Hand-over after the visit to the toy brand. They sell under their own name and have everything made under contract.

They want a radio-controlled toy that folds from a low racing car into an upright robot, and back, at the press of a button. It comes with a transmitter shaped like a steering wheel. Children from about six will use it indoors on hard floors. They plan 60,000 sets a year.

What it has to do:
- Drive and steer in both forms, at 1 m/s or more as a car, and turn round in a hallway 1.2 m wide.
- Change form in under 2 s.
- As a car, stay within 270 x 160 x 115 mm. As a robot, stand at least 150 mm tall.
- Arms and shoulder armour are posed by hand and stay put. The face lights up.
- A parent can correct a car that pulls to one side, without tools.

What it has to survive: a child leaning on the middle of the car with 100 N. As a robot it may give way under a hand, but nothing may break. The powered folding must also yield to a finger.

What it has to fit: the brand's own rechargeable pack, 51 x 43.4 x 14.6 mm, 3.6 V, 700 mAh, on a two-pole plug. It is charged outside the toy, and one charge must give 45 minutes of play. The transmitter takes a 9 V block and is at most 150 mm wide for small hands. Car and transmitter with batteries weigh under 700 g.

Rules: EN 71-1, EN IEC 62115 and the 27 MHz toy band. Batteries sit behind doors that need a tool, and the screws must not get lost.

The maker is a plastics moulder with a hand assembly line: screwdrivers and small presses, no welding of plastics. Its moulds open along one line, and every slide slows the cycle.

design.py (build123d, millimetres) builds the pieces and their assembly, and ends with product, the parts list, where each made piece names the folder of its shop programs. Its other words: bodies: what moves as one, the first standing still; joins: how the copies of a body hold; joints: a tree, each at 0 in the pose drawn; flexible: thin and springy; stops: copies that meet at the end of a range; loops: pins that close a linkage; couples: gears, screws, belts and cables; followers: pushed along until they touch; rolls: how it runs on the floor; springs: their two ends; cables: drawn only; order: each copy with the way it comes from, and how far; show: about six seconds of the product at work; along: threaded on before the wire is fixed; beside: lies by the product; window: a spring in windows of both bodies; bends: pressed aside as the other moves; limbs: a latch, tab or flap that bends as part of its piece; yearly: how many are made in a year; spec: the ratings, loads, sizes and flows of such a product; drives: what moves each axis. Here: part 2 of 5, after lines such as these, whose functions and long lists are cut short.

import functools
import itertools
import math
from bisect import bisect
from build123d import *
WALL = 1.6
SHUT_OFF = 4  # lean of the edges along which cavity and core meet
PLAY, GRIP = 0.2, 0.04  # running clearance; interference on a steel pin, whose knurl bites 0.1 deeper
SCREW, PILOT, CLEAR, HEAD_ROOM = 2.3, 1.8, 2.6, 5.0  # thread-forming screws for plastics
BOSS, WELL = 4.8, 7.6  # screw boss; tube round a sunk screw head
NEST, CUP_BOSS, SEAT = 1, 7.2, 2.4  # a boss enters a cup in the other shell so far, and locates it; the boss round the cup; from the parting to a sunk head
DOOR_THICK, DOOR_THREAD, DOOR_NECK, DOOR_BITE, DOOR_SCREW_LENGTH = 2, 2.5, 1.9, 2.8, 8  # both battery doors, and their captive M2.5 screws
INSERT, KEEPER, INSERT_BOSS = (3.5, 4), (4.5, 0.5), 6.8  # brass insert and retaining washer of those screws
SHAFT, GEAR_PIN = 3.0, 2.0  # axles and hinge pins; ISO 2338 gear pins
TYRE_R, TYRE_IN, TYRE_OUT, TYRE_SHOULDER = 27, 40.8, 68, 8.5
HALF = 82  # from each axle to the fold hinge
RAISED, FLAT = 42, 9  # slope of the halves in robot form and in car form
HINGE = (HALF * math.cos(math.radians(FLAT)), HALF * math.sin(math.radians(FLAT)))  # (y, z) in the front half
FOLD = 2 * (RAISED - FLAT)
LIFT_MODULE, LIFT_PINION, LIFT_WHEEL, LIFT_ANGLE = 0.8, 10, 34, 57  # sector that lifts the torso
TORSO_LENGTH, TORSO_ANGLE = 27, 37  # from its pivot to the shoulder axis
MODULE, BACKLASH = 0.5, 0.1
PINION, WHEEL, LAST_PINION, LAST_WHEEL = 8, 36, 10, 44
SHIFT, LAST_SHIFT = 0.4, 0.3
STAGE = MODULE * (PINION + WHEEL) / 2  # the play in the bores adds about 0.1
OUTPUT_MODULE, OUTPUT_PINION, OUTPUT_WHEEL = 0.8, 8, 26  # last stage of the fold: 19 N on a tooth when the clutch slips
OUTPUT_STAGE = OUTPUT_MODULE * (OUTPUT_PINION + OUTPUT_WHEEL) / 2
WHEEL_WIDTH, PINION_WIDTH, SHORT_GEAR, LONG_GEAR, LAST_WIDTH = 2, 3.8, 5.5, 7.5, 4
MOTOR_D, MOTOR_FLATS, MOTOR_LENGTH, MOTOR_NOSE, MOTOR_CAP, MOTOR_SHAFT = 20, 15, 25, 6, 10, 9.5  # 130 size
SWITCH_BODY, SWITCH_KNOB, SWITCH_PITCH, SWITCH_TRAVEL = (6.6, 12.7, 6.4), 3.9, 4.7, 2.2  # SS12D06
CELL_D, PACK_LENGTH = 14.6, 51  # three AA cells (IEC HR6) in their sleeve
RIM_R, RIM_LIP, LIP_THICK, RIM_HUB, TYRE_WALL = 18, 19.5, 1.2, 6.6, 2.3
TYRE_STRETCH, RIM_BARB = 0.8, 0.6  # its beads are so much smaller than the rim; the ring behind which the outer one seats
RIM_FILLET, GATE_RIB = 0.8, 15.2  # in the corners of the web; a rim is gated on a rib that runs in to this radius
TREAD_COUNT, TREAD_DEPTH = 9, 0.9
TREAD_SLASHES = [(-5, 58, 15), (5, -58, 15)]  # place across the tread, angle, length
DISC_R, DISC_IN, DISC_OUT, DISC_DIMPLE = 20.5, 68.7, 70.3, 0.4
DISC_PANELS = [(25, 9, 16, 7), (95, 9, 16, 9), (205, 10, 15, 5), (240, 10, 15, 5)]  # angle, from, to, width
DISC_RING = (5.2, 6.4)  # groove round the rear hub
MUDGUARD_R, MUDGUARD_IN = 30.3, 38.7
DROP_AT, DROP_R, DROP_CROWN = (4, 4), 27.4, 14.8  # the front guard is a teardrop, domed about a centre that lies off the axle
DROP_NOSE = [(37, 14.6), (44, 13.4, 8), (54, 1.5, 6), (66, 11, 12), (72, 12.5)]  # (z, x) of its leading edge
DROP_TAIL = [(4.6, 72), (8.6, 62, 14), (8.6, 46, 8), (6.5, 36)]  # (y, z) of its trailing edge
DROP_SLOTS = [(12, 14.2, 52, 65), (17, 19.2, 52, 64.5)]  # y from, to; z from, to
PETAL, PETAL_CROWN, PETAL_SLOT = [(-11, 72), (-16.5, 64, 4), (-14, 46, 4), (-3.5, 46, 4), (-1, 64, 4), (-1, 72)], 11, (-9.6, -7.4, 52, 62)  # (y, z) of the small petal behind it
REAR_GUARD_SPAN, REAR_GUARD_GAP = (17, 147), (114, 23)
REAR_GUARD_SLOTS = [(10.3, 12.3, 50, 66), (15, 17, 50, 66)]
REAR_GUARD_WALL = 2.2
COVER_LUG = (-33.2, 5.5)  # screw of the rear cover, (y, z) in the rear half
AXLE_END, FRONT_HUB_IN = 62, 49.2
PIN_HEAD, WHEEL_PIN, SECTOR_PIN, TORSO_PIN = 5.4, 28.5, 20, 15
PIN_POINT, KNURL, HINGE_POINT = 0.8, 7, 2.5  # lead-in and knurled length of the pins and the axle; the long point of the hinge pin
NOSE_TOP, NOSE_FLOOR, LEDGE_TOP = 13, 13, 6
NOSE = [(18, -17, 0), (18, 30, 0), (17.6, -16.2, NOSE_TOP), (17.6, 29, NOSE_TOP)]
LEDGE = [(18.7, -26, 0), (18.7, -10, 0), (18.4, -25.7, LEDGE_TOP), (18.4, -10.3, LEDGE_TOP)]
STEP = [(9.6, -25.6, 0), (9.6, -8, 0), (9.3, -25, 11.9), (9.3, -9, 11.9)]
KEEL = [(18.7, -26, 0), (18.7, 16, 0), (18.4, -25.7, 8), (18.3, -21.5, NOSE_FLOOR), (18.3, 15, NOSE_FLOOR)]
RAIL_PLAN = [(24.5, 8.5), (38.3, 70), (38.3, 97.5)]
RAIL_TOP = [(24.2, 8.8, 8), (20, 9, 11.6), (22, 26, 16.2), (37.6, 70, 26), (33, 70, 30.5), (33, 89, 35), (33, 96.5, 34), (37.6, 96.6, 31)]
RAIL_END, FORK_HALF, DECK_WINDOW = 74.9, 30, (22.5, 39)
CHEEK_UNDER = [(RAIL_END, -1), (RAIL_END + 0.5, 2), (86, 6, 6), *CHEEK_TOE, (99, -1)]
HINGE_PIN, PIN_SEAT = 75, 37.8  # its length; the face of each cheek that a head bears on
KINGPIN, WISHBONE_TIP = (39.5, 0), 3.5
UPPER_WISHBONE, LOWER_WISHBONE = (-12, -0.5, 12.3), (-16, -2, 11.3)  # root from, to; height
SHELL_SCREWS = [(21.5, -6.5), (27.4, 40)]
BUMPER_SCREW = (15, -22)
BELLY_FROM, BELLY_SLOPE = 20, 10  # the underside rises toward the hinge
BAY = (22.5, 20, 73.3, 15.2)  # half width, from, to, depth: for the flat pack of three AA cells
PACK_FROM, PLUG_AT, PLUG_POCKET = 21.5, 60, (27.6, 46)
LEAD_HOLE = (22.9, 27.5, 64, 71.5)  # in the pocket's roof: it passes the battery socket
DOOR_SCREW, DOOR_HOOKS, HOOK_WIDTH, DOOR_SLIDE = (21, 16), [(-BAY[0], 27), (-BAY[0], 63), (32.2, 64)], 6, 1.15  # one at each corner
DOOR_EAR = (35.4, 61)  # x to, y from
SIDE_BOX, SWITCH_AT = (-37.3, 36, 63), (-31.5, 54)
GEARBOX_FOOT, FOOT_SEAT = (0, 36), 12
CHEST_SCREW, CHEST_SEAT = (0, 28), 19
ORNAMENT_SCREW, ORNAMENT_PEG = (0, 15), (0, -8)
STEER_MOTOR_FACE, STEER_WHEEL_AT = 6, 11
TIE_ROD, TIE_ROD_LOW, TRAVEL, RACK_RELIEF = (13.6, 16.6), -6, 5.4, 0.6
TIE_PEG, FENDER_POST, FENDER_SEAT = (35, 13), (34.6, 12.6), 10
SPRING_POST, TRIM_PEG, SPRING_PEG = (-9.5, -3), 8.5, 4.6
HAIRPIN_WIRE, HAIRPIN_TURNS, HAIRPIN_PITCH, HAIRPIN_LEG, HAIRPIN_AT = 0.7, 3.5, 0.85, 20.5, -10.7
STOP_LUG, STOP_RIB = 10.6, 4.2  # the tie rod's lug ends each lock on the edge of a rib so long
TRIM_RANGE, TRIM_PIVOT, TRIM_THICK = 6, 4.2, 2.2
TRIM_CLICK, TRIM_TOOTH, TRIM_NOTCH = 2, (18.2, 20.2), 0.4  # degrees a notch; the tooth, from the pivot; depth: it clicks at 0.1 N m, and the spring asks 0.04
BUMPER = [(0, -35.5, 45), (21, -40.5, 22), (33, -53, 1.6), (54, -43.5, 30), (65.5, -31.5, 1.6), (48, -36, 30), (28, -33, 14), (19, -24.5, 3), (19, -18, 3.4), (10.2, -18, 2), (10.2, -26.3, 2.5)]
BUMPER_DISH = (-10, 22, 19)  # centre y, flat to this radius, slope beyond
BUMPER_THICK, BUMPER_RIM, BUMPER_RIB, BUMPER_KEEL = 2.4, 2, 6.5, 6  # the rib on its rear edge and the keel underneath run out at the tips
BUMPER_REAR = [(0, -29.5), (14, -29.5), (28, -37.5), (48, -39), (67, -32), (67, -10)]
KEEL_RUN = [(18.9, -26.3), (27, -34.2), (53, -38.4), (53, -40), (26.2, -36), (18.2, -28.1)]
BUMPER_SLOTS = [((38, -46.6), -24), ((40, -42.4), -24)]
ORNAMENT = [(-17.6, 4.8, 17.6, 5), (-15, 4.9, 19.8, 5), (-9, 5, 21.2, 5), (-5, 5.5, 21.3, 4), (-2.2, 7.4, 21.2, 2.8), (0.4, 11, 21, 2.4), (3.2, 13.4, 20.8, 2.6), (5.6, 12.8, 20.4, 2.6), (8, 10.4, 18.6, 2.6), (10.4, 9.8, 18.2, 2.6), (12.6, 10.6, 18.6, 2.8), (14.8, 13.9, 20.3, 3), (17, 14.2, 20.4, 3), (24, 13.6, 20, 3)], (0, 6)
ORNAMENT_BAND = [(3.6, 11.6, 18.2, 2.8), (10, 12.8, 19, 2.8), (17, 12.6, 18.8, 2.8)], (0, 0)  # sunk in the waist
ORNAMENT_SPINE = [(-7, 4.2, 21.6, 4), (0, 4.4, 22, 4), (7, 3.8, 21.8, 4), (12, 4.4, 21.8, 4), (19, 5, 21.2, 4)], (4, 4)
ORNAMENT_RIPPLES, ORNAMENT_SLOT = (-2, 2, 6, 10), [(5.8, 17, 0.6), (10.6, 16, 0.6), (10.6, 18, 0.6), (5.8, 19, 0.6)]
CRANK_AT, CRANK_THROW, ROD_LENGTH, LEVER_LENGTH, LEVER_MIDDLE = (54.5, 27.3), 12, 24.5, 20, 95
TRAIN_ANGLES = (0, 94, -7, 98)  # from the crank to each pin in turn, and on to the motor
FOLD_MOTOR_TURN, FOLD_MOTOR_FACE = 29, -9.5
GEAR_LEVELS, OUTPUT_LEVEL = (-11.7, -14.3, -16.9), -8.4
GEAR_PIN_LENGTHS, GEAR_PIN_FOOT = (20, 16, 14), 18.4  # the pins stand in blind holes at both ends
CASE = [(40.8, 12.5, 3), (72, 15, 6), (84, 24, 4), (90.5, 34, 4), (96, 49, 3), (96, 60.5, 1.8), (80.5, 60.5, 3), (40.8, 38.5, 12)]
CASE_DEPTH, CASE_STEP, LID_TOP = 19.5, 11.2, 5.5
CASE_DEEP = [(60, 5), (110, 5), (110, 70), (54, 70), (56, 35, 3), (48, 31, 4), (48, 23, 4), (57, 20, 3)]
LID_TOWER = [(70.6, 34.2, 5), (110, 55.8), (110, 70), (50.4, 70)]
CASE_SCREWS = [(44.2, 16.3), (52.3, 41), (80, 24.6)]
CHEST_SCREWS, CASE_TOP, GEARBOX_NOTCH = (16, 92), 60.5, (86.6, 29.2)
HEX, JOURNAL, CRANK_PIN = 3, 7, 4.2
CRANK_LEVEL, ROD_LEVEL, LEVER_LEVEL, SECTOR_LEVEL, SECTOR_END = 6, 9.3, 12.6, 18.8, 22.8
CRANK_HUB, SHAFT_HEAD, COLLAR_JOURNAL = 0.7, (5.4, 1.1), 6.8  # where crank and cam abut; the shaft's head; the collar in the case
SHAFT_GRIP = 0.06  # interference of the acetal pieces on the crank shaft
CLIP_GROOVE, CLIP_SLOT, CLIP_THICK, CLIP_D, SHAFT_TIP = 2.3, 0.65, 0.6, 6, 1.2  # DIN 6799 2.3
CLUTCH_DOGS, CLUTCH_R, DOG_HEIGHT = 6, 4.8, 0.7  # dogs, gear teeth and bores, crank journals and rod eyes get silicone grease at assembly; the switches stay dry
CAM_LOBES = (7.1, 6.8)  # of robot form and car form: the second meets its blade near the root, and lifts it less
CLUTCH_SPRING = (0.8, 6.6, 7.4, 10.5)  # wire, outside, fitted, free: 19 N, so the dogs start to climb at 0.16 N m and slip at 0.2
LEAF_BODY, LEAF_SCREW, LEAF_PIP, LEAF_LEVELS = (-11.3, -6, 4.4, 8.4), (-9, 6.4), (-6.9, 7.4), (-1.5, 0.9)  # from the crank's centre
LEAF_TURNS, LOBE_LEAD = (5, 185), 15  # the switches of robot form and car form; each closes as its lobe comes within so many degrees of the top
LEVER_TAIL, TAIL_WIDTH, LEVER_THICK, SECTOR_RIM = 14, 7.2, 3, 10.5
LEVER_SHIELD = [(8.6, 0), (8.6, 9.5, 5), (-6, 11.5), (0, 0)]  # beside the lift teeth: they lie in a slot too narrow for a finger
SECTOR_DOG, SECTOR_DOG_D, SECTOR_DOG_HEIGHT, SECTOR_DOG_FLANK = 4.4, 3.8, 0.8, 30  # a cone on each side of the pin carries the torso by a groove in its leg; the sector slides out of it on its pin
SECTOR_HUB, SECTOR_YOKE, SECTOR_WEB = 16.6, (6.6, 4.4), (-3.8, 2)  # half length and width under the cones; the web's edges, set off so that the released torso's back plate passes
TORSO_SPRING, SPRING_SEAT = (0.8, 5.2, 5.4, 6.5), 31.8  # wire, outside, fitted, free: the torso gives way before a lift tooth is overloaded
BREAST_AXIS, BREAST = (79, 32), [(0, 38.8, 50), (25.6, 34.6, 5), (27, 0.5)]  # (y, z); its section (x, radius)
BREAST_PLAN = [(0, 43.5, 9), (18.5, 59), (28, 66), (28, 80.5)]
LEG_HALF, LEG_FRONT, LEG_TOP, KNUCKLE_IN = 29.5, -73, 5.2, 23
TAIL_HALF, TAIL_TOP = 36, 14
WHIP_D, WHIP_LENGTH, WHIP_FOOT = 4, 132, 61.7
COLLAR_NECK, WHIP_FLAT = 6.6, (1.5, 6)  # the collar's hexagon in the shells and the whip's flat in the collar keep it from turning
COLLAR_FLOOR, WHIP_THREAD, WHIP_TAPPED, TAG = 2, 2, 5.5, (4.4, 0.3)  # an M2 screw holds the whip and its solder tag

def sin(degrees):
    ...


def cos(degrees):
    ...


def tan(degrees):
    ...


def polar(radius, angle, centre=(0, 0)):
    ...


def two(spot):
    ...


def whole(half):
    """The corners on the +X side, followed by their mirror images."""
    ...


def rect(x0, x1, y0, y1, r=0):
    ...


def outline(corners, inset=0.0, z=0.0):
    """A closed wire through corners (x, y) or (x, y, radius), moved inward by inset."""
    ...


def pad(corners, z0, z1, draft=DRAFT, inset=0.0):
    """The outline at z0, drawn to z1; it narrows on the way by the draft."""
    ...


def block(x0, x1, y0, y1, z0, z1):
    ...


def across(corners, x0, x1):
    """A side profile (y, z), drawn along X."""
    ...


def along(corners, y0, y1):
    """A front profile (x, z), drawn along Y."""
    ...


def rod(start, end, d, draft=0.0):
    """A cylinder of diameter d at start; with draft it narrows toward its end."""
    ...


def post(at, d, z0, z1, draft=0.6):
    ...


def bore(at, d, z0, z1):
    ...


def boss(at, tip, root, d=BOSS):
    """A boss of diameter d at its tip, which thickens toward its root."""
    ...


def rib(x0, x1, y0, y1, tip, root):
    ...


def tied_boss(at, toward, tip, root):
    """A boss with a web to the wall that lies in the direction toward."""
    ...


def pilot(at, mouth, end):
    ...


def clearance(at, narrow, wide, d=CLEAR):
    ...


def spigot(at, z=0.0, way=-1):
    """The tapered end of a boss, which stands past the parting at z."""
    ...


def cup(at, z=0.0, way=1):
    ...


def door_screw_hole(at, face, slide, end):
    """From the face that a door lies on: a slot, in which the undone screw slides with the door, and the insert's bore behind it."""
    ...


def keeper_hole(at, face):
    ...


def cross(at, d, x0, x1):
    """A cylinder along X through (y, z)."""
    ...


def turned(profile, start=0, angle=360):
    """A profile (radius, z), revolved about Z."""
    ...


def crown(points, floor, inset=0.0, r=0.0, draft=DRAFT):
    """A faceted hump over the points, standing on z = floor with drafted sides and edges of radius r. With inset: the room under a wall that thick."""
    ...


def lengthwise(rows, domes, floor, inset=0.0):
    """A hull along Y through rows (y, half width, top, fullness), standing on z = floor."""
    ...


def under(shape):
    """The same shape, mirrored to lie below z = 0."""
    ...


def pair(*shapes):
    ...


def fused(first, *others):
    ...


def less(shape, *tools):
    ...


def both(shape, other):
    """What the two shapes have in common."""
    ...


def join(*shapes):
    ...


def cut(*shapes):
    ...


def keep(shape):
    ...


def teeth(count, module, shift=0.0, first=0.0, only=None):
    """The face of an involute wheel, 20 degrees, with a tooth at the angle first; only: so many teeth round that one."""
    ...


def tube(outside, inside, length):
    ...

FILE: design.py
def make_battery_snap():
    with BuildPart() as snap:  # studs 12.7 apart
        join(across(rect(-12.5, 12.5, -6.5, 6.5, 5), 23.5, 28))
        cut(cross((-6.35, 0), 5.75, 23, 25.5), cross((6.35, 0), 7.95, 23, 25.5))
    return snap.part


def make_whip():
    with BuildPart() as whip:
        join(turned([(0, 0), (WHIP_D / 2, 0), (WHIP_D / 2, WHIP_LENGTH - 15), (3.8, WHIP_LENGTH - 13, 1), (3.6, WHIP_LENGTH, 3.2), (0, WHIP_LENGTH)]))
        cut(bore((0, 0), WHIP_THREAD, 0, WHIP_TAPPED), block(-3, 3, WHIP_FLAT[0], 3, 0, WHIP_FLAT[1]))
    return whip.part


# ---------------------------------------------------------------- Gears, shafts and pins


def make_pinion():
    with BuildPart() as pinion:
        extrude(teeth(PINION, MODULE, SHIFT), PINION_WIDTH, dir=(0, 0, 1))
        cut(bore((0, 0), GEAR_PIN - GRIP, -1, 9))
    return pinion.part


def compound_gear(count, module, shift, length):
    with BuildPart() as gear:
        extrude(teeth(WHEEL, MODULE, -SHIFT), WHEEL_WIDTH, dir=(0, 0, 1))
        extrude(teeth(count, module, shift), length, dir=(0, 0, 1))
        cut(bore((0, 0), GEAR_PIN + 0.15, -1, 9))
    return gear.part


def make_short_gear():
    return compound_gear(PINION, MODULE, SHIFT, SHORT_GEAR)


def make_long_gear():
    return compound_gear(LAST_PINION, MODULE, LAST_SHIFT, LONG_GEAR)


def make_coarse_gear():
    return compound_gear(OUTPUT_PINION, OUTPUT_MODULE, SHIFT, LONG_GEAR)


def make_axle_gear():
    with BuildPart() as gear:
        extrude(teeth(LAST_WHEEL, MODULE, -LAST_SHIFT), LAST_WIDTH, dir=(0, 0, 1))
        cut(post((0, 0), 17.6, LAST_WIDTH, 2))
        join(post((0, 0), 7, 1, 8))
        cut(bore((0, 0), SHAFT - GRIP, -1, 9))
    return gear.part


def bar_profile(half):
    return [(0, -half), (SHAFT / 2 - 0.3, -half), (SHAFT / 2, PIN_POINT - half), (SHAFT / 2, half - PIN_POINT), (SHAFT / 2 - 0.3, half), (0, half)]


def make_rear_axle():
    with BuildPart() as axle:
        join(turned(bar_profile(AXLE_END)))
    return axle.part


def pin_profile(length, point=PIN_POINT):
    return [(0, -length), (SHAFT / 2 - 0.3 * point / PIN_POINT, -length), (SHAFT / 2, point - length), (SHAFT / 2, 0), (PIN_HEAD / 2, 0), (PIN_HEAD / 2, 0.7), (PIN_HEAD / 2 - 0.5, 1.1), (0, 1.1)]


def headed_pin(length, point=PIN_POINT):
    with BuildPart() as pin:
        join(turned(pin_profile(length, point)))
    return pin.part


def make_hinge_pin():
    return headed_pin(HINGE_PIN, HINGE_POINT)


def make_wheel_pin():
    return headed_pin(WHEEL_PIN)


def make_sector_pin():
    return headed_pin(SECTOR_PIN)


def make_torso_pin():
    return headed_pin(TORSO_PIN)


# ---------------------------------------------------------------- Wheels


def make_tyre():
    half = (TYRE_OUT - TYRE_IN) / 2
    with BuildPart() as tyre:
        join(turned([(RIM_R - 1, -half), (TYRE_R, -half, TYRE_SHOULDER), (TYRE_R, half, TYRE_SHOULDER), (RIM_R - 1, half)]))
        inner, side = TYRE_R - TYRE_WALL, half - TYRE_WALL
        cut(turned([(10, -side), (inner, -side, TYRE_SHOULDER - TYRE_WALL), (inner, side, TYRE_SHOULDER - TYRE_WALL), (10, side)]))
        cut(bore((0, 0), 2 * RIM_R - TYRE_STRETCH, -half, half), bore((0, 0), 2 * RIM_LIP + 0.1, half - LIP_THICK, half + 1))
        for k, (place, angle, length) in enumerate(TREAD_SLASHES):
            slash = Plane.YZ * pad(rect(-length / 2, length / 2, -0.7, 0.7, 0.6), TYRE_R - TREAD_DEPTH, TYRE_R + 1, -10).rotate(Axis.Z, 90 - angle).translate((0, place))
            cut(*(slash.rotate(Axis.Z, 360 * (n + k / 2) / TREAD_COUNT + twin) for n in range(TREAD_COUNT) for twin in (0, 11)))
    return tyre.part


def rim_barrel(hub_from):
    web, bead = TYRE_OUT - WALL, TYRE_OUT - TYRE_WALL - 0.1
    with BuildPart() as rim:
        join(bore((0, 0), 2 * RIM_R, TYRE_IN, TYRE_OUT), bore((0, 0), 2 * RIM_LIP, TYRE_OUT - LIP_THICK, TYRE_OUT))
        join(turned([(RIM_R - 1, bead - 2.4), (RIM_R, bead - 2.4), (RIM_R + RIM_BARB, bead - 0.6), (RIM_R + RIM_BARB, bead), (RIM_R - 1, bead)]))
        cut(post((0, 0), 2 * (RIM_R - WALL), web, TYRE_IN - 1, -0.8))
        join(post((0, 0), RIM_HUB, hub_from, web, -0.8))
        join(*(rib(RIM_HUB / 2 - 0.5, RIM_R - 1, -0.5, 0.5, web - 9, web).rotate(Axis.Z, 72 * k + 36) for k in range(5)))
        fillet(rim.edges().filter_by_position(Axis.Z, web - 0.01, web + 0.01).filter_by(lambda edge: edge.bounding_box().size.Z < 0.01), RIM_FILLET)
        join(*(rib(GATE_RIB, RIM_R - 1, -0.8, 0.8, TYRE_IN, TYRE_OUT - 1).rotate(Axis.Z, 72 * k) for k in range(5)))
    return rim.part


def make_front_rim():
    with BuildPart() as rim:
        join(rim_barrel(FRONT_HUB_IN), post((0, 0), RIM_HUB, TYRE_OUT, DISC_IN - PLAY))
        middle = (FRONT_HUB_IN + TYRE_OUT) / 2
        cut(clearance((0, 0), middle, 30, SHAFT + PLAY), clearance((0, 0), middle, 75, SHAFT + PLAY))
    return rim.part


def make_rear_rim():
    with BuildPart() as rim:
        join(rim_barrel(TYRE_IN), post((0, 0), 4, TYRE_OUT, DISC_OUT - DISC_DIMPLE + PLAY))
        cut(post((0, 0), SHAFT + 0.3, AXLE_END - 8, TYRE_IN - 1, -0.6), bore((0, 0), SHAFT - GRIP, AXLE_END - 9, AXLE_END), pilot((0, 0), DISC_OUT, AXLE_END - 1))
    return rim.part


def disc_relief():
    """Sunk panels, and the dimple round the axle."""
    panels = [pad(rect(r0, r1, -w / 2, w / 2, 0.8), DISC_OUT - DISC_DIMPLE, DISC_OUT + 1, -10).rotate(Axis.Z, angle) for angle, r0, r1, w in DISC_PANELS]
    return [*panels, post((0, 0), 8, DISC_OUT - DISC_DIMPLE, DISC_OUT + 1, -20)]


def ahead_of_drop():
    """What lies ahead of the teardrop's leading edge."""
    (z0, _), (z1, x1) = DROP_NOSE[0], DROP_NOSE[-1]
    return along([*((x, z, *r) for z, x, *r in DROP_NOSE), (x1, z1 + 30), (-10, z1 + 30), (-10, z0)], 5, 40)


def make_front_cover_left():
    """Wheel disc, teardrop and petal in one; x and y are the front half's y and z."""
    low, inner = DISC_R - 4, MUDGUARD_IN + WALL
    tab_y, tab_z = FENDER_POST[1], FENDER_POST[0]
    arc = lambda r, z0, z1, crown_r: [(DROP_R - DROP_CROWN - 3, z0), (r, z0, crown_r), (r, z1, crown_r), (DROP_R - DROP_CROWN - 3, z1)]
    drop = less(turned(arc(DROP_R, MUDGUARD_IN, DISC_OUT - 0.1, DROP_CROWN), -30, 130), turned(arc(DROP_R - WALL, inner, DISC_IN - 0.05, DROP_CROWN - WALL), -40, 150)).translate(DROP_AT)
    petal = turned([(low, DISC_OUT - 0.1), (MUDGUARD_R, DISC_OUT - 0.1, PETAL_CROWN), (MUDGUARD_R, 44), (MUDGUARD_R - WALL, 44), (MUDGUARD_R - WALL, DISC_IN, PETAL_CROWN - WALL), (low, DISC_IN)], -50, 60)
    with BuildPart() as cover:
        join(drop)
        cut(ahead_of_drop(), Plane.YZ * pad([*DROP_TAIL, (-20, 36), (-20, 72)], 5, 40, -1))
        cut(bore((0, 0), 2 * DISC_R - 3, 60, 75))
        join(both(petal, Plane.YZ * pad(PETAL, 10, 40)))
        cut(*(Plane.YZ * pad(rect(*slot, 1), 12, 40, -1) for slot in [*DROP_SLOTS, PETAL_SLOT]))
        join(both(bore((0, 0), 2 * DISC_R, DISC_IN - 1, DISC_OUT), along([(DISC_R + 1, DISC_IN - 0.15), (-DISC_R - 1, DISC_IN + 0.3), (-DISC_R - 1, 72), (DISC_R + 1, 72)], -30, 30)))
        tab = Plane.YZ * pad(rect(FENDER_SEAT - 0.1, FENDER_SEAT + 1.7, tab_z - 3.2, MUDGUARD_IN + 1.3), 20, tab_y - 3.2, 0.6)
        join(both(tab, along([(tab_y - 3.2, tab_z - 3.2, 2.5), (tab_y + 3.4, tab_z - 3.2, 2.5), (tab_y + 3.4, MUDGUARD_IN - 3), (19.6, MUDGUARD_IN + 1), (19.6, 42), (tab_y + 2, 42), (tab_y - 3.2, tab_z + 3)], 0, 20)))
        cut(*disc_relief(), bore((0, 0), SHAFT + PLAY, 60, 75), rod((tab_y, 5, tab_z), (tab_y, 13, tab_z), CLEAR))
    return cover.part


def make_front_cover_right():
    with BuildPart() as cover:
        join(under(make_front_cover_left()))
    return cover.part


def rear_slots():
    return [Plane.YZ * pad(rect(*slot, 0.9), -17, -32, -1) for slot in REAR_GUARD_SLOTS]


def make_rear_cover_left():
    """Wheel disc and mudguard in one; x and y are the rear half's y and z."""
    out, root, low = MUDGUARD_R, TAIL_HALF, DISC_R - 3
    start, angle = REAR_GUARD_SPAN
    with BuildPart() as cover:
        join(turned([(low, DISC_OUT), (out - 0.4, DISC_OUT, 10), (out, root), (out - REAR_GUARD_WALL, root), (out - REAR_GUARD_WALL - 0.4, DISC_IN, 10 - WALL), (low, DISC_IN)]))
        petals = [(start, REAR_GUARD_GAP[0]), (sum(REAR_GUARD_GAP), start + angle)]
        keep(fused(*(pad([polar(10, a), polar(60, a), polar(60, (a + b) / 2), polar(60, b), polar(10, b)], root - 1, 72, 0.6) for a, b in petals)))
        join(bore((0, 0), 2 * DISC_R, DISC_IN, DISC_OUT))
        join(turned([(out - 0.5, root), (out + 2, root), (out + 2, root + 2.8), (out - 0.5, root + 2.8)], REAR_GUARD_GAP[0] - 8, start + angle - REAR_GUARD_GAP[0] + 7))
        join(pad([(COVER_LUG[0] - 3.2, COVER_LUG[1] - 3.2, 2.8), (COVER_LUG[0] + 3.6, COVER_LUG[1] - 3.2, 2), polar(out - 0.3, 155), polar(out + 1.5, 152), (COVER_LUG[0] - 3.2, COVER_LUG[1] + 3, 3)], root, root + 2))
        cut(*rear_slots())
        cut(turned([(DISC_RING[0] - 0.2, DISC_OUT + 1), (DISC_RING[0], DISC_OUT - DISC_DIMPLE), (DISC_RING[1], DISC_OUT - DISC_DIMPLE), (DISC_RING[1] + 0.2, DISC_OUT + 1)]))
        cut(*disc_relief(), bore((0, 0), 4 + PLAY, 60, 75), bore(COVER_LUG, CLEAR, 30, 40))
    return cover.part


def make_rear_cover_right():
    with BuildPart() as cover:
        join(under(make_rear_cover_left()))
    return cover.part


# ---------------------------------------------------------------- Front half


def belly(y):
    return -NOSE_FLOOR + (y - BELLY_FROM) * tan(BELLY_SLOPE)


def above_belly(rise, flat=True):
    """All that lies more than rise above the underside."""
    start = [(-40, rise - NOSE_FLOOR), (BELLY_FROM, rise - NOSE_FLOOR)] if flat else [(-40, belly(-40) + rise)]
    return across([*start, (100, belly(100) + rise), (100, 60), (-40, 60)], -60, 60)


def wishbone(y0, y1, height, inset=0.0):
    """A channel that runs out from the nose to the kingpin."""
    x, r = KINGPIN[0], WISHBONE_TIP
    if inset:
        return pad([(10, y0 - 3), (x - 6, -r - 1.6 + y0 / 12), (x - 6, r - 1), (10, y1 - 1.2)], -1, height - inset, inset=inset)
    return pad([(10, y0 - 3), (x + r, -r + 1, r - 0.6), (x + r, r + 0.4, r - 0.6), (10, y1 - 1.2)], 0, height)


def knuckle_room(height):
    return along([(25, -2), (25.5, 1), (33, height - 3), (50, height - 3), (50, -2)], -20, 8)


def side_box():
    return rect(SIDE_BOX[0], -26, SIDE_BOX[1], SIDE_BOX[2], 1.8)


def steering_seats(root):
    """Ribs that hold the steering motor and the gear pin, from the parting to root."""
    back = STEER_MOTOR_FACE - MOTOR_LENGTH - 0.2
    return [
        rib(-2.6 if root < 0 else -5, 5, STEER_MOTOR_FACE + 0.2, STEER_MOTOR_FACE + 1.5, 0, root),
        rib(-3.5, 3.5, back - 1.4, back, 0, root),
        rib(STAGE - 2.5, STAGE + 2.5, STEER_WHEEL_AT - 3.6, STEER_WHEEL_AT - 0.35, 0, root),
        rib(STAGE - 2.5, STAGE + 2.5, TIE_ROD[1] + 0.3, BAY[1] - WALL + (0.5 if root < 0 else -0.35), 0, root),
    ]


def steering_bores():
    face = STEER_MOTOR_FACE
    return [rod((0, face - 1, 0), (0, face + 3, 0), MOTOR_NOSE + 0.05), rod((0, face - MOTOR_LENGTH - 2.5, 0), (0, face - 10, 0), MOTOR_CAP + 0.05), rod((STAGE, 8.2, 0), (STAGE, 18.3, 0), GEAR_PIN)]


def rails(inset=0.0):
    return crown(whole([(*p, 0) for p in RAIL_PLAN] + RAIL_TOP), -1 if inset else 0, inset, 3)


def cheek_bores():
    """Steel that enters the left cheek and the right one from outside: the hinge pin's bore and the seat of its head, and the torso's pivots with the spring's well."""
    inside, well = FORK_HALF - 0.3, PIN_HEAD + PLAY
    left = [cross(HINGE, SHAFT + 0.1, inside, 70), fused(cross(torso_pivot(), SHAFT + PLAY, inside, 70), cross(torso_pivot(), well, SPRING_SEAT, 70))]
    return left, [fused(cross(HINGE, SHAFT - GRIP, -inside, -70), cross(HINGE, well, -PIN_SEAT, -70)), cross(torso_pivot(), SHAFT - GRIP, -inside, -70)]


def make_front_upper():
    arch, switch_top = CHEST_SCREW[1] - 3, switch_seat() + SWITCH_BODY[2] + 0.1
    x, y = SWITCH_AT[0] + SWITCH_BODY[0] / 2, SWITCH_AT[1] - SWITCH_PITCH / 2
    keeper = rib(SIDE_BOX[0], x, y - 0.65, y + 0.65, switch_top, 30)  # holds the switch down
    with BuildPart() as shell:
        join(less(rails(), pad(rect(-18.6, 18.6, 0, arch, 3), NOSE_TOP - 1, 30, -1)))
        join(crown(whole(NOSE), 0, r=3), crown(whole(LEDGE), 0, r=2.5), crown(whole(STEP), 0, r=2.6), *pair(wishbone(*UPPER_WISHBONE)), pad(side_box(), 0, 3.6))
        join(post(CHEST_SCREW, BOSS + 1, 14, CHEST_SEAT), cross(torso_pivot(), PIN_HEAD + 3, FORK_HALF + 2, PIN_SEAT - 0.2))
        cut(pad(rect(-FORK_HALF, FORK_HALF, RAIL_END, 110), 0, 40, -0.55))
        room = less(rails(WALL), pad(rect(-20.2, 20.2, 0, arch + WALL, 3), NOSE_TOP - 1 - WALL, 30, -1), pad(rect(-FORK_HALF - WALL, FORK_HALF + WALL, RAIL_END - WALL, 110), -1, 40, -0.55))
        room = fused(room, crown(whole(NOSE), -1, WALL, 3), crown(whole(LEDGE), -1, WALL, 2.5), crown(whole(STEP), -1, WALL, 2.6), *pair(wishbone(*UPPER_WISHBONE, WALL)), pad(side_box(), -1, switch_top, inset=WALL))
        cut(less(room, *pair(*(tied_boss(at, toward, 0, 30) for at, toward in zip(SHELL_SCREWS, (-70, -12))), boss(BUMPER_SCREW, 0, 30, CUP_BOSS)), boss(CHEST_SCREW, 10, 30), keeper, *steering_seats(14)))
        cut(pad(rect(-DECK_WINDOW[0], DECK_WINDOW[0], DECK_WINDOW[1], 90, 3), 14, 40, -SHUT_OFF), pad(rect(-BAY[0] - 3.2, BAY[0] + 3.2, 60, 90), -1, 18, SHUT_OFF), pad(rect(BAY[0], PLUG_POCKET[0] + 2.3, 60, 90), -1, 14, SHUT_OFF))
        cut(across(CHEEK_UNDER, -45, 45), *pair(knuckle_room(UPPER_WISHBONE[2])), *steering_bores())
        join(*pair(spigot(SHELL_SCREWS[1])))
        cut(*pair(bore(KINGPIN, SHAFT + PLAY, 0, 20), pilot(SHELL_SCREWS[0], 0, 9), pilot(SHELL_SCREWS[1], -NEST, 15), clearance(BUMPER_SCREW, 0, 10), cup(BUMPER_SCREW)), pilot(CHEST_SCREW, CHEST_SEAT, 9), bore(ORNAMENT_SCREW, CLEAR, 9, 20), bore(ORNAMENT_PEG, 2.6, 9, 20))
        cut(*itertools.chain(*cheek_bores()))
    return shell.part


def bay(inset=0.0):
    """The battery bay with its plug pocket; a negative inset gives its walls."""
    half, y0, y1, depth = BAY
    plan = [(-half, y0), (half, y0), (half, PLUG_POCKET[1]), (PLUG_POCKET[0], PLUG_POCKET[1]), (PLUG_POCKET[0], y1), (-half, y1)]
    return less(pad(plan, -15, 20, 0.55, inset - 0.2), above_belly(depth - inset, False))


def switch_seat():
    return belly(SWITCH_AT[1] + 6) + WALL


def trim_tooth(height, r0, r1):
    """A ridge that points at the trim lever's pivot, and stands into the floor."""
    return along([(-height - 0.2, -NOSE_FLOOR - 0.2), (height + 0.2, -NOSE_FLOOR - 0.2), (0, height - NOSE_FLOOR)], r0, r1)


def make_front_lower():
    plan = whole([(*RAIL_PLAN[0], 3), (*RAIL_PLAN[1], 3), (RAIL_PLAN[1][0], RAIL_END, 2)])
    floor = WALL - NOSE_FLOOR
    wide, long, knob = SWITCH_BODY[0] / 2 + 0.05, SWITCH_BODY[1] / 2 + 0.05, SWITCH_KNOB / 2 + 0.3
    with BuildPart() as shell:
        join(both(fused(pad(plan, 0, -15), pad(side_box(), 0, -15), bay(-1.4)), above_belly(0)), under(crown(whole(KEEL), 0, r=2.5)), *pair(under(wishbone(*LOWER_WISHBONE))))
        room = both(fused(pad(plan, 0, -15, inset=WALL), pad(side_box(), 0, -15, inset=WALL)), above_belly(WALL))
        room = fused(room, under(crown(whole(KEEL), -1, WALL, 2.5)), *pair(under(wishbone(*LOWER_WISHBONE, WALL))))
        stops = [rib(x, x + STOP_RIB, TIE_ROD[0] + 0.8, TIE_ROD[1] - 0.8, TIE_ROD_LOW - 0.1, -14) for x in (STOP_LUG - 1 - TRAVEL - STOP_RIB, STOP_LUG + 1 + TRAVEL)]
        cradle = rib(-wide - 3, wide + 1.4, -long - 1.4, long + 3, switch_seat() + 3, -14).translate(SWITCH_AT)
        cut(less(room, bay(-1.4), *pair(boss(SHELL_SCREWS[0], 0, -14), boss(SHELL_SCREWS[1], 0, -14, CUP_BOSS), boss(BUMPER_SCREW, 0, -14)), *steering_seats(-14), *stops, cradle, boss(SPRING_POST, floor + 4.4, -14, 4.2), boss(DOOR_SCREW, TIE_ROD_LOW - 0.1, -14, INSERT_BOSS)))
        join(boss(GEARBOX_FOOT, FOOT_SEAT, belly(GEARBOX_FOOT[1]) + BAY[3]), *(boss(at, belly(at[1] - 3), belly(at[1] + 5), 5.4) for at in two(SHELL_SCREWS[1])))
        join(*pair(spigot(BUMPER_SCREW, way=1)), post(SPRING_POST, TRIM_PIVOT, -NOSE_FLOOR, -NOSE_FLOOR - TRIM_THICK - 0.05, 0))
        cut(bay(), *pair(under(knuckle_room(LOWER_WISHBONE[2]))), *steering_bores())
        cut(pad(rect(-30, 30, TIE_ROD[0] - 0.2, TIE_ROD[1] + 0.2), TIE_ROD_LOW - 0.1, 1, -SHUT_OFF))
        cut(rib(-wide, wide, -long, long, switch_seat(), 1).translate(SWITCH_AT), pad(rect(-knob, knob, -knob - SWITCH_TRAVEL / 2, knob + SWITCH_TRAVEL / 2), 0, -15, -1).translate(SWITCH_AT))
        cut(*pair(bore(KINGPIN, SHAFT + PLAY, 0, -20), clearance(SHELL_SCREWS[0], 0, -20), clearance(SHELL_SCREWS[1], 0, -20), cup(SHELL_SCREWS[1], way=-1), pilot(BUMPER_SCREW, NEST, -9)))
        cut(pilot(GEARBOX_FOOT, FOOT_SEAT, 5.6), *door_screw_hole(DOOR_SCREW, -NOSE_FLOOR, (DOOR_SLIDE, 0), TIE_ROD_LOW), pilot(SPRING_POST, -NOSE_FLOOR - TRIM_THICK - 0.05, -7))
        notch = trim_tooth(TRIM_NOTCH, TRIM_TOOTH[0] - 0.3, TRIM_TOOTH[1] + 0.3)
        cut(*(notch.rotate(Axis.Z, turn).translate(SPRING_POST) for turn in range(-TRIM_RANGE, TRIM_RANGE + 1, TRIM_CLICK)))
        slot = SPRING_PEG / 2 + (TRIM_PEG - SPRING_POST[1]) * sin(TRIM_RANGE)
        cut(pad(rect(SPRING_POST[0] - slot, SPRING_POST[0] + slot, TRIM_PEG - 2.6, TRIM_PEG + 2.6, 1), -14, floor + 1, 0))
        cut(*(both(pad(rect(x - 2, x + 1, y - 0.3, y + HOOK_WIDTH + 0.3), belly(y) + 1, 20, -SHUT_OFF), above_belly(WALL - 0.1)) for x, y in DOOR_HOOKS[:2]))
        x, y = DOOR_HOOKS[2]
        cut(pad(rect(x - 0.1, x + 2.3, y - 0.3, y + HOOK_WIDTH + 0.3), -8, 0, -0.55))
        cut(pad(rect(*LEAD_HOLE, 0.5), 5, 20, 0))
    return shell.part


def make_battery_door():
    half, y0, y1, _ = BAY
    (x, y), (pocket, pocket_from), (ear, ear_from) = DOOR_SCREW, PLUG_POCKET, DOOR_EAR
    layer = lambda shape, low, high: less(both(shape, above_belly(low)), above_belly(high))
    plan = [(-half - 1.5, y0 - 1.5, 1.5), (x - 4, y0 - 1.5), (x - 4, y - 3.5, 3), (half + 1.9, y - 3.5, 3), (half + 1.9, y0 + 12), (half + 0.9, y0 + 14), (half + 0.9, pocket_from - 1.5)]
    plan += [(pocket + 1.5, pocket_from - 1.5, 1.5), (pocket + 1.5, ear_from - 4), (ear, ear_from, 1.5), (ear, y1 - 0.1, 1.5), (-half - 1.5, y1 - 0.1, 1.5)]
    with BuildPart() as door:
        join(layer(pad(plan, -20, 0, 0), -DOOR_THICK, 0))
        join(*pair(layer(block(CELL_D / 2 - 0.8, CELL_D / 2 + 0.6, y0 + 1.5, y1 - 1.5, -20, 5), -0.5, 1.3)))  # ribs between the cells
        for x, y in DOOR_HOOKS:
            cut(block(x - (3 if x < 0 else 1.2), x, y - 0.3, y + HOOK_WIDTH + 0.3, -20, 5))
            join(layer(block(x, x + 1.1, y, y + HOOK_WIDTH, -20, 5), -0.5, WALL + 1.3), layer(block(x - 1.1, x, y, y + HOOK_WIDTH, -20, 5), WALL + 0.05, WALL + 1.3))
        cut(*keeper_hole(DOOR_SCREW, -NOSE_FLOOR))
    return door.part


def make_knuckle_left():
    top, low = UPPER_WISHBONE[2], -LOWER_WISHBONE[2]
    with BuildPart() as knuckle:
        join(post(KINGPIN, 5.2, 0, top - 3 - PLAY), post(KINGPIN, 5.2, 0, low + 3 + PLAY), post(KINGPIN, SHAFT + 0.05, 8, top + 0.3), post(KINGPIN, SHAFT + 0.05, -7, low - 0.3))
        join(cross((0, 0), 6.4, KINGPIN[0] + 1, FRONT_HUB_IN - PLAY))
        join(pad([(KINGPIN[0] - 4.5, -1.5, 2), (KINGPIN[0] + 1, -1.5), (TIE_PEG[0] + 2.8, TIE_PEG[1] + 2.6, 2.4), (TIE_PEG[0] - 3.2, TIE_PEG[1] + 2.6, 2.4)], 0, -3))
        join(post(FENDER_POST, BOSS, 0, FENDER_SEAT), post(TIE_PEG, 2.55, -2, TIE_ROD_LOW - 0.2))
        cut(cross((0, 0), SHAFT - GRIP, DISC_OUT - DISC_DIMPLE - WHEEL_PIN, 60), pilot(FENDER_POST, FENDER_SEAT, 1.5))
    return knuckle.part


def make_knuckle_right():
    with BuildPart() as knuckle:
        join(make_knuckle_left().mirror(Plane.YZ))
    return knuckle.part

def make_tie_rod():
    y0, y1 = TIE_ROD
    line = -MODULE * (PINION / 2 + SHIFT)  # the rack's pitch line
    pitch, tip, root = math.pi * MODULE, line + MODULE * 0.9, line - MODULE * 1.25
    half = lambda z: pitch / 4 - BACKLASH / 2 - (z - line) * tan(20)
    rack = [(STAGE + k * pitch + s * half(z), z) for k in range(-4, 5) for s, z in ((-1, root), (-1, tip), (1, tip), (1, root))]
    x, y = TIE_PEG
    with BuildPart() as tie:
        join(pad(rect(-x, x, y0, y1), TIE_ROD_LOW, -PLAY, 0.6))
        cut(along([(-7.5, 1), (-7, root), *rack, (20, root), (20.5, 1)], 0, 20), *pair(block(31, 45, 0, 20, -3 - PLAY, 1)))
        cut(block(-10, 21, 0, y0 + RACK_RELIEF, root - 0.6, 1))  # clear of the motor's pinion, whatever its end play
        join(*pair(pad(rect(x - 2.7, x + 2.7, y - 6, y1 + 0.3, 2.2), TIE_ROD_LOW, -3 - PLAY)))
        join(block(STOP_LUG - 1, STOP_LUG + 1, y0 + 0.3, y1 - 0.3, TIE_ROD_LOW - 2, TIE_ROD_LOW), pad(rect(SPRING_POST[0] - SPRING_PEG / 2 - 0.05, SPRING_POST[0] + SPRING_PEG / 2 + 0.05, y0 + 0.1, y1 - 0.1, 1.3), TIE_ROD_LOW, WALL - NOSE_FLOOR + 0.1, 0.6))
        cut(*pair(pad(rect(x - 1.35, x + 1.35, y - 4.9, y + 2.3, 1.3), TIE_ROD_LOW - 1, 0, 0)))
    return tie.part


def make_centring_spring():
    radius, rise = (SPRING_PEG + HAIRPIN_WIRE) / 2, HAIRPIN_TURNS * HAIRPIN_PITCH
    with BuildPart() as spring:
        with BuildLine():
            coil = Helix(HAIRPIN_PITCH, rise, radius, lefthand=True)
        with BuildSketch(Plane(coil @ 0, z_dir=(0, -1, 0))):
            Circle(HAIRPIN_WIRE / 2)
        sweep(path=coil, is_frenet=True)
        extrude(spring.faces().filter_by(GeomType.PLANE), HAIRPIN_LEG)
    return spring.part


def make_trim_lever():
    """It turns on a spigot of the floor; its long end is the spring that holds its tooth in a notch."""
    x, y = SPRING_POST
    end, low = y + TRIM_TOOTH[1] + 0.4, -NOSE_FLOOR - TRIM_THICK
    with BuildPart() as lever:
        join(pad([(x - 3.8, y - 3.8, 3.5), (x + 3.8, y - 3.8, 3.5), (x + 4.4, TRIM_PEG + 3, 2), (x + 2, end, 1), (x - 2, end, 1), (x - 4.4, TRIM_PEG + 3, 2)], -NOSE_FLOOR, low))
        join(post((x, TRIM_PEG), SPRING_PEG + 0.05, -NOSE_FLOOR, WALL - NOSE_FLOOR + 4.6), rib(x - 0.8, x + 0.8, TRIM_PEG + 3, end - 0.5, low - 2, low + 1))
        join(trim_tooth(TRIM_NOTCH - 0.02, *TRIM_TOOTH).translate(SPRING_POST))
        cut(bore(SPRING_POST, TRIM_PIVOT + PLAY, -20, 0), post((x, TRIM_PEG), 2, low - 0.4, -NOSE_FLOOR + 3.5))
    return lever.part


def bumper_dish(z0, z1, end0=None, end1=None):
    """A layer of the dish that the bumper lies in, from z0 to z1 over the ledge; at the tips from end0 to end1."""
    centre, flat, slope = BUMPER_DISH
    rise = (72 - flat) * tan(slope)
    return turned([(0, z0), (flat, z0, 12), (72, rise + (z0 if end0 is None else end0)), (72, rise + (end1 or z1)), (flat, z1, 12), (0, z1)]).translate((0, centre, LEDGE_TOP))


def make_bumper():
    rim = BUMPER_THICK + 1
    blade, panel = pad(whole(BUMPER), 0, 32, 0.6, -0.15), pad(whole(BUMPER), 0, 32, -0.6, BUMPER_RIM)
    with BuildPart() as bumper:
        join(both(blade, bumper_dish(0, rim)), both(both(blade, bumper_dish(1, BUMPER_RIB, end1=rim)), pad(whole(BUMPER_REAR), 0, 32)))
        cut(less(both(panel, bumper_dish(BUMPER_THICK, 12)), block(-7.5, 7.5, -40, -20, 0, LEDGE_TOP + rim)))
        join(both(pad(whole(KEEL_RUN), LEDGE_TOP - BUMPER_KEEL - 1, 22, -0.55, 0.1), bumper_dish(-BUMPER_KEEL, 1, end0=0.5)))
        join(*pair(post(BUMPER_SCREW, 7.4, LEDGE_TOP + 1, LEDGE_TOP + BUMPER_RIB + 0.3, 1)))
        cut(*pair(post(BUMPER_SCREW, HEAD_ROOM, LEDGE_TOP + BUMPER_THICK, 20, -1), bore(BUMPER_SCREW, CLEAR, 0, 20), pad(rect(0.8, 6, -33.6, -28.8, 0.6), 4, 20, -0.6)))
        cut(*pair(*(pad(rect(-4, 4, -0.9, 0.9, 0.8), 12, 32, -0.6).rotate(Axis.Z, -angle).translate(at) for at, angle in BUMPER_SLOTS)))
    return bumper.part


def make_ornament():
    spine = lengthwise(*ORNAMENT_SPINE, NOSE_TOP + 2)
    ripple = lambda y: both(spine.translate((0, 0, 0.45)), pad([(-3, y + 0.2), (0, y - 0.9, 4), (3, y + 0.2), (3, y + 1.6), (0, y + 0.5, 3), (-3, y + 1.6)], 20, 24))
    with BuildPart() as ornament:
        join(lengthwise(*ORNAMENT, NOSE_TOP), lengthwise(*ORNAMENT_BAND, NOSE_TOP), spine)
        join(*(ripple(y) for y in ORNAMENT_RIPPLES))
        cut(less(fused(*(lengthwise(*hump, NOSE_TOP, 1.4) for hump in (ORNAMENT, ORNAMENT_BAND))), boss(ORNAMENT_SCREW, NOSE_TOP, 25), boss(ORNAMENT_PEG, NOSE_TOP, 25, 3.6)))
        join(bore(ORNAMENT_PEG, 2.5, NOSE_TOP - WALL + 0.2, NOSE_TOP))
        cut(pilot(ORNAMENT_SCREW, NOSE_TOP, NOSE_TOP + 6.2), *pair(pad(ORNAMENT_SLOT, 15, 25, -1)))
    return ornament.part


# ---------------------------------------------------------------- Fold drive


def torso_pivot():
    return polar(LIFT_MODULE * (LIFT_PINION + LIFT_WHEEL) / 2, LIFT_ANGLE, HINGE)


def lever_pin(fold):
    """Where the rod meets the fold lever when the arch has opened by so many degrees."""
    return polar(LEVER_LENGTH, LEVER_MIDDLE - FOLD / 2 + fold, HINGE)


def bearing(start, end):
    return math.degrees(math.atan2(end[1] - start[1], end[0] - start[0]))


def crank_turn(fold):
    reach = math.dist(CRANK_AT, lever_pin(fold))
    return bearing(CRANK_AT, lever_pin(fold)) - math.degrees(math.acos((reach**2 + CRANK_THROW**2 - ROD_LENGTH**2) / (2 * reach * CRANK_THROW)))


def train():
    """The crank's centre, the three gear pins and the motor."""
    spots = [CRANK_AT]
    for reach, angle in zip((OUTPUT_STAGE, STAGE, STAGE, STAGE), TRAIN_ANGLES):
        spots.append(polar(reach, angle, spots[-1]))
    return spots


def case_half(step, tower, inset=0.0):
    floor = -1 if inset else 0
    return both(pad(CASE, floor, CASE_DEPTH - inset, 0.6, inset), fused(block(0, 120, 0, 80, floor, step - inset), pad(tower, floor, 25, 0.6, inset)))


def case_fittings():
    """Half of the lug on the hinge pin, and half of the foot."""
    y, z = HINGE
    return [pad([(y - 4, z - 4, 3.9), (y + 4, z - 4, 3.9), (y + 4, 25.5), (y - 4, 19.5)], 0, 4), pad(rect(GEARBOX_FOOT[1] - 3.5, 42, FOOT_SEAT, FOOT_SEAT + 2), 0, 4, 0.6)]


def chest_boss():
    return rib(CHEST_SCREWS[1] - 2.4, 100, CASE_TOP - 7.5, 65, CHEST_SCREWS[0] - 2.4, 25)


def chest_pilot():
    x, y = CHEST_SCREWS
    return rod((y, CASE_TOP + 1, x), (y, CASE_TOP - 8.5, x), PILOT + 0.05, 0.55)


def case_holes():
    return [clearance(HINGE, -1, 5, SHAFT + 0.14), rod((GEARBOX_FOOT[1], 5, 0), (GEARBOX_FOOT[1], 15, 0), CLEAR), chest_pilot(), pad(rect(-2.2, 2.2, -2.5, 2.5), -1, 2.4, 0).rotate(Axis.Z, 58).translate(GEARBOX_NOTCH)]


def motor_pocket(z0, z1, play):
    body = both(post((0, 0), MOTOR_D + 2 * play, z0, z1, -0.55), pad(rect(-15, 15, -MOTOR_FLATS / 2 - play, MOTOR_FLATS / 2 + play), z0, z1, -0.55))
    return body.rotate(Axis.Z, FOLD_MOTOR_TURN).translate(train()[4])


def make_gear_case():
    crank, *pins, motor = train()
    floor = CASE_DEPTH - WALL
    with BuildPart() as case:
        join(case_half(CASE_STEP, CASE_DEEP), *case_fittings())
        thrust = [boss(pin, -level + PLAY, 25) for pin, level in zip(pins, GEAR_LEVELS)]
        for k, (pin, other, level) in enumerate(zip(pins, pins[1:], GEAR_LEVELS[1:])):  # the next wheel passes so close that the boss is open on that side
            mouth = rib(0, 3, -0.8, 0.8, 0.3 - level, 0).rotate(Axis.Z, bearing(pin, other)).translate(pin)
            thrust[k] = less(thrust[k], post(other, 19.4, 0.3 - level, 0, -0.55), mouth)
        rests = [rib(-1, 1, 6, 11, -FOLD_MOTOR_FACE + 0.1, 25).rotate(Axis.Z, FOLD_MOTOR_TURN + turn).translate(motor) for turn in (0, -80)]
        cut(less(case_half(CASE_STEP, CASE_DEEP, WALL), *(boss(at, 0, 25) for at in CASE_SCREWS), chest_boss(), *thrust, *rests))
        cut(*case_holes(), *(bore(pin, GEAR_PIN + 0.15, 9, GEAR_PIN_FOOT + 0.1) for pin in pins), bore(motor, 3, floor - 1, 25), bore(crank, COLLAR_JOURNAL + PLAY, floor - 1, 25))
        cut(clearance(CASE_SCREWS[0], 0, 25), clearance(CASE_SCREWS[1], 0, 25), pilot(CASE_SCREWS[2], 0, 14))
        mirror(about=Plane.XY, mode=Mode.REPLACE)
    return case.part


def at_switches(shape):
    return [shape.rotate(Axis.Z, turn).translate(CRANK_AT) for turn in LEAF_TURNS]


def make_gear_lid():
    crank, *pins, motor = train()
    ends = [level + length + PLAY for level, length in zip(GEAR_LEVELS, (LONG_GEAR, SHORT_GEAR, SHORT_GEAR))]
    back, seat = FOLD_MOTOR_FACE + MOTOR_LENGTH, LEAF_LEVELS[1]
    stand = fused(boss(LEAF_SCREW, seat, 25, BOSS + 1), boss(LEAF_PIP, seat, 25, 3))
    with BuildPart() as lid:
        join(case_half(LID_TOP, LID_TOWER), *case_fittings())
        sleeve = [rib(x0, x1, y0, y1, 0, 25).rotate(Axis.Z, FOLD_MOTOR_TURN).translate(motor) for x0, x1, y0, y1 in ((-11.6, 11.6, -0.6, 0.6), (-0.6, 0.6, -9, 9))]
        cut(less(case_half(LID_TOP, LID_TOWER, WALL), *(boss(at, 0, 25) for at in CASE_SCREWS), chest_boss(), boss(crank, CRANK_HUB + 0.1, 25, JOURNAL + 3), *sleeve, *at_switches(stand)))
        cut(motor_pocket(back + 0.1, -1, 0.02), post(motor, MOTOR_CAP + 0.1, back + 2.2, 0, -0.6))
        join(*(boss(pin, end, LID_TOP - 1, 4.2) for pin, end in zip(pins, ends)))
        cut(*(bore(pin, GEAR_PIN - 0.03, -20, length - GEAR_PIN_FOOT) for pin, length in zip(pins, GEAR_PIN_LENGTHS)))
        cut(*(post(pin, GEAR_PIN + 0.4, end, end + 1.2, 12) for pin, end in zip(pins, ends)))
        cut(*case_holes(), clearance(crank, 0, 7, JOURNAL + PLAY), pilot(CASE_SCREWS[0], 0, 7), pilot(CASE_SCREWS[1], 0, 7), clearance(CASE_SCREWS[2], 0, 7))
        cut(*at_switches(pilot(LEAF_SCREW, seat, 7)), *at_switches(bore(LEAF_PIP, 1.1, seat, seat + 1.5)))
    return lid.part


def hexagon(z0, z1, flats=HEX):
    return pad([polar(flats / 2 / cos(30), 60 * k) for k in range(6)], z0, z1, 0)


def dogs(z, grow=0.0):
    return [post(polar(CLUTCH_R, 360 * k / CLUTCH_DOGS), 2.8 + grow, z, z + DOG_HEIGHT + grow, 42) for k in range(CLUTCH_DOGS)]


def crank_shaft_profile(groove=True):
    """Round where the clutch gear turns on it. Its head in the crank and the E-clip under the collar carry the clutch spring's thrust."""
    (d, high), corner, top = SHAFT_HEAD, HEX / 2 / cos(30), ROD_LEVEL - 0.3
    clip = -CASE_DEPTH - CLIP_THICK  # the flank that the spring presses the clip against
    neck = [(HEX / 2, clip), (CLIP_GROOVE / 2, clip), (CLIP_GROOVE / 2, clip + CLIP_SLOT), (HEX / 2, clip + CLIP_SLOT)] if groove else []
    tip = [(0, clip - SHAFT_TIP), (HEX / 2 - 0.3, clip - SHAFT_TIP), (HEX / 2, clip - SHAFT_TIP + 0.5)]
    return [*tip, *neck, (HEX / 2, OUTPUT_LEVEL + LAST_WIDTH + 0.1), (corner, OUTPUT_LEVEL + LAST_WIDTH + 0.6), (corner, top - high), (d / 2, top - high), (d / 2, top - 0.3), (d / 2 - 0.3, top), (0, top)]


def make_crank_shaft():
    under_head = ROD_LEVEL - 0.3 - SHAFT_HEAD[1]
    with BuildPart() as shaft:
        join(turned(crank_shaft_profile()))
        cut(less(bore((0, 0), 2 * HEX, OUTPUT_LEVEL + LAST_WIDTH, under_head), hexagon(-25, 25, HEX + 0.001)))
    return shaft.part


def make_clutch_gear():
    with BuildPart() as gear:
        with BuildSketch(Plane.XY.offset(OUTPUT_LEVEL)):
            add(teeth(OUTPUT_WHEEL, OUTPUT_MODULE, -SHIFT))
        extrude(amount=LAST_WIDTH)
        cut(less(post((0, 0), 14.6, OUTPUT_LEVEL, OUTPUT_LEVEL + 2), post((0, 0), 7.4, OUTPUT_LEVEL, 0, -1)))
        join(*dogs(OUTPUT_LEVEL + LAST_WIDTH))
        cut(bore((0, 0), HEX + 0.12, -20, 0))
    return gear.part


def make_clutch_cam():
    face = OUTPUT_LEVEL + LAST_WIDTH
    lobes = [pad([(-3.2, 0), (3.2, 0), (1.3, tip, 1.3), (-1.3, tip, 1.3)], face + 2, CRANK_HUB - PLAY, 0) for tip in CAM_LOBES]
    with BuildPart() as cam:
        join(post((0, 0), 2 * max(CAM_LOBES) + 0.4, face, face + 2.2), post((0, 0), JOURNAL, face + 2, CRANK_HUB))
        join(lobes[0].rotate(Axis.Z, LEAF_TURNS[0] - LOBE_LEAD - crank_turn(0)), lobes[1].rotate(Axis.Z, LEAF_TURNS[1] + LOBE_LEAD - crank_turn(FOLD)))
        cut(*dogs(face, 0.02), hexagon(-10, 2, HEX - SHAFT_GRIP))
    return cam.part


def make_spring_collar():
    seat = OUTPUT_LEVEL - CLUTCH_SPRING[2]
    with BuildPart() as collar:
        join(post((0, 0), COLLAR_JOURNAL + 1.6, seat, WALL - CASE_DEPTH + PLAY), post((0, 0), COLLAR_JOURNAL, seat, -CASE_DEPTH))
        cut(bore((0, 0), HEX - SHAFT_GRIP, -25, 0))
    return collar.part


def coil(wire, outside, fitted, _):
    return tube(outside, outside - 2 * wire, fitted)


def make_clutch_spring():
    return coil(*CLUTCH_SPRING)


def make_torso_spring():
    return coil(*TORSO_SPRING)


def link(length, r0, r1):
    """The outline of an arm from the origin along X, with round ends."""
    lean = (r0 - r1) / length
    return [(-r0, -r0 * (1 + lean), r0 - 0.1), (length + r1, -r1 * (1 - lean), r1 - 0.1), (length + r1, r1 * (1 - lean), r1 - 0.1), (-r0, r0 * (1 + lean), r0 - 0.1)]


def make_crank():
    top = ROD_LEVEL - 0.3
    with BuildPart() as crank:
        join(pad(link(CRANK_THROW, 4.8, 3.3), CRANK_LEVEL, top), post((0, 0), JOURNAL, CRANK_LEVEL, CRANK_HUB), post((CRANK_THROW, 0), CRANK_PIN, top, LEVER_LEVEL - 0.1))
        cut(hexagon(0, 10, HEX - SHAFT_GRIP), post((0, 0), SHAFT_HEAD[0] + PLAY, top - SHAFT_HEAD[1], 10, -1), pilot((CRANK_THROW, 0), LEVER_LEVEL, 5))
    return crank.part


def make_rod():
    with BuildPart() as con_rod:
        with BuildSketch(Plane.XY.offset(ROD_LEVEL)):
            with Locations((0, 0), (ROD_LENGTH, 0)):
                Circle(3.5)
            with Locations((ROD_LENGTH / 2, 0)):
                Rectangle(ROD_LENGTH, 3.4)
            with Locations((0, 0), (ROD_LENGTH, 0)):
                Circle((CRANK_PIN + PLAY) / 2, mode=Mode.SUBTRACT)
        extrude(amount=LEVER_LEVEL - ROD_LEVEL - 0.4)
    return con_rod.part


def lever_angle():
    """Of the fold lever in the rear half."""
    return LEVER_MIDDLE - FOLD / 2 + 2 * RAISED - FLAT


def make_fold_lever():
    """Origin on the hinge pin, x along the rear half, in which its tail is trapped."""
    tip = polar(LEVER_LENGTH, lever_angle())
    tail = [(0, 5), (HALF + LEG_FRONT - 0.3, TAIL_WIDTH / 2), (LEVER_TAIL, TAIL_WIDTH / 2, 1)]
    top = LEVER_LEVEL + LEVER_THICK
    with BuildPart() as lever:
        join(pad(link(LEVER_LENGTH, 5.2, 3.3), LEVER_LEVEL, top, 0.6).rotate(Axis.Z, lever_angle()), pad([*((x, -y, *r) for x, y, *r in tail), *tail[::-1]], LEVER_LEVEL, top, 0))
        join(pad(LEVER_SHIELD, top - WALL, top, 0))
        with BuildSketch(Plane.XY.offset(top)):
            add(teeth(LIFT_PINION, LIFT_MODULE, LAST_SHIFT, LIFT_ANGLE + 2 * RAISED - FLAT + 180 / LIFT_PINION))
        extrude(amount=SECTOR_END - top)
        join(post(tip, CRANK_PIN, LEVER_LEVEL, ROD_LEVEL - 0.2))
        cut(post((0, 0), SHAFT + 0.15, SECTOR_END, 0, -0.6), pilot(tip, ROD_LEVEL - 0.2, 17))
    return lever.part


def make_lift_sector():
    """Origin on the torso's pivot, x up the torso."""
    middle = 180 + LIFT_ANGLE - TORSO_ANGLE + 360 / LIFT_WHEEL
    long, wide = SECTOR_YOKE
    dogs = two((SECTOR_DOG, 0))
    with BuildPart() as sector:
        with BuildSketch(Plane.XY.offset(SECTOR_END)):
            add(teeth(LIFT_WHEEL, LIFT_MODULE, -LAST_SHIFT - 0.1, middle, 5))
        extrude(amount=SECTOR_HUB - SECTOR_END)
        cut(post((0, 0), 2 * SECTOR_RIM, SECTOR_END, LEVER_LEVEL, -1))
        join(pad(rect(-long, long, -wide, wide, wide - 0.1), SECTOR_END, SECTOR_LEVEL, 0.6), pad(rect(0, SECTOR_RIM + 0.5, *SECTOR_WEB), SECTOR_END, SECTOR_LEVEL, 0.6).rotate(Axis.Z, middle))
        join(*(post(at, SECTOR_DOG_D, SECTOR_END, SECTOR_END + SECTOR_DOG_HEIGHT, 90 - SECTOR_DOG_FLANK) for at in dogs), post((0, 0), 7, SECTOR_LEVEL, SECTOR_HUB))
        cut(bore((0, 0), SHAFT - GRIP, 0, 30), *(post(at, 2.2, SECTOR_HUB, SECTOR_END - 1) for at in dogs))
    return sector.part


def breast(inset=0.0):
    section = Face(outline(whole(BREAST), inset))
    swell = Solid.revolve(section, 180, Axis.X).translate((0, *BREAST_AXIS))
    return both(swell, pad(whole(BREAST_PLAN), 35, 75, inset=inset))
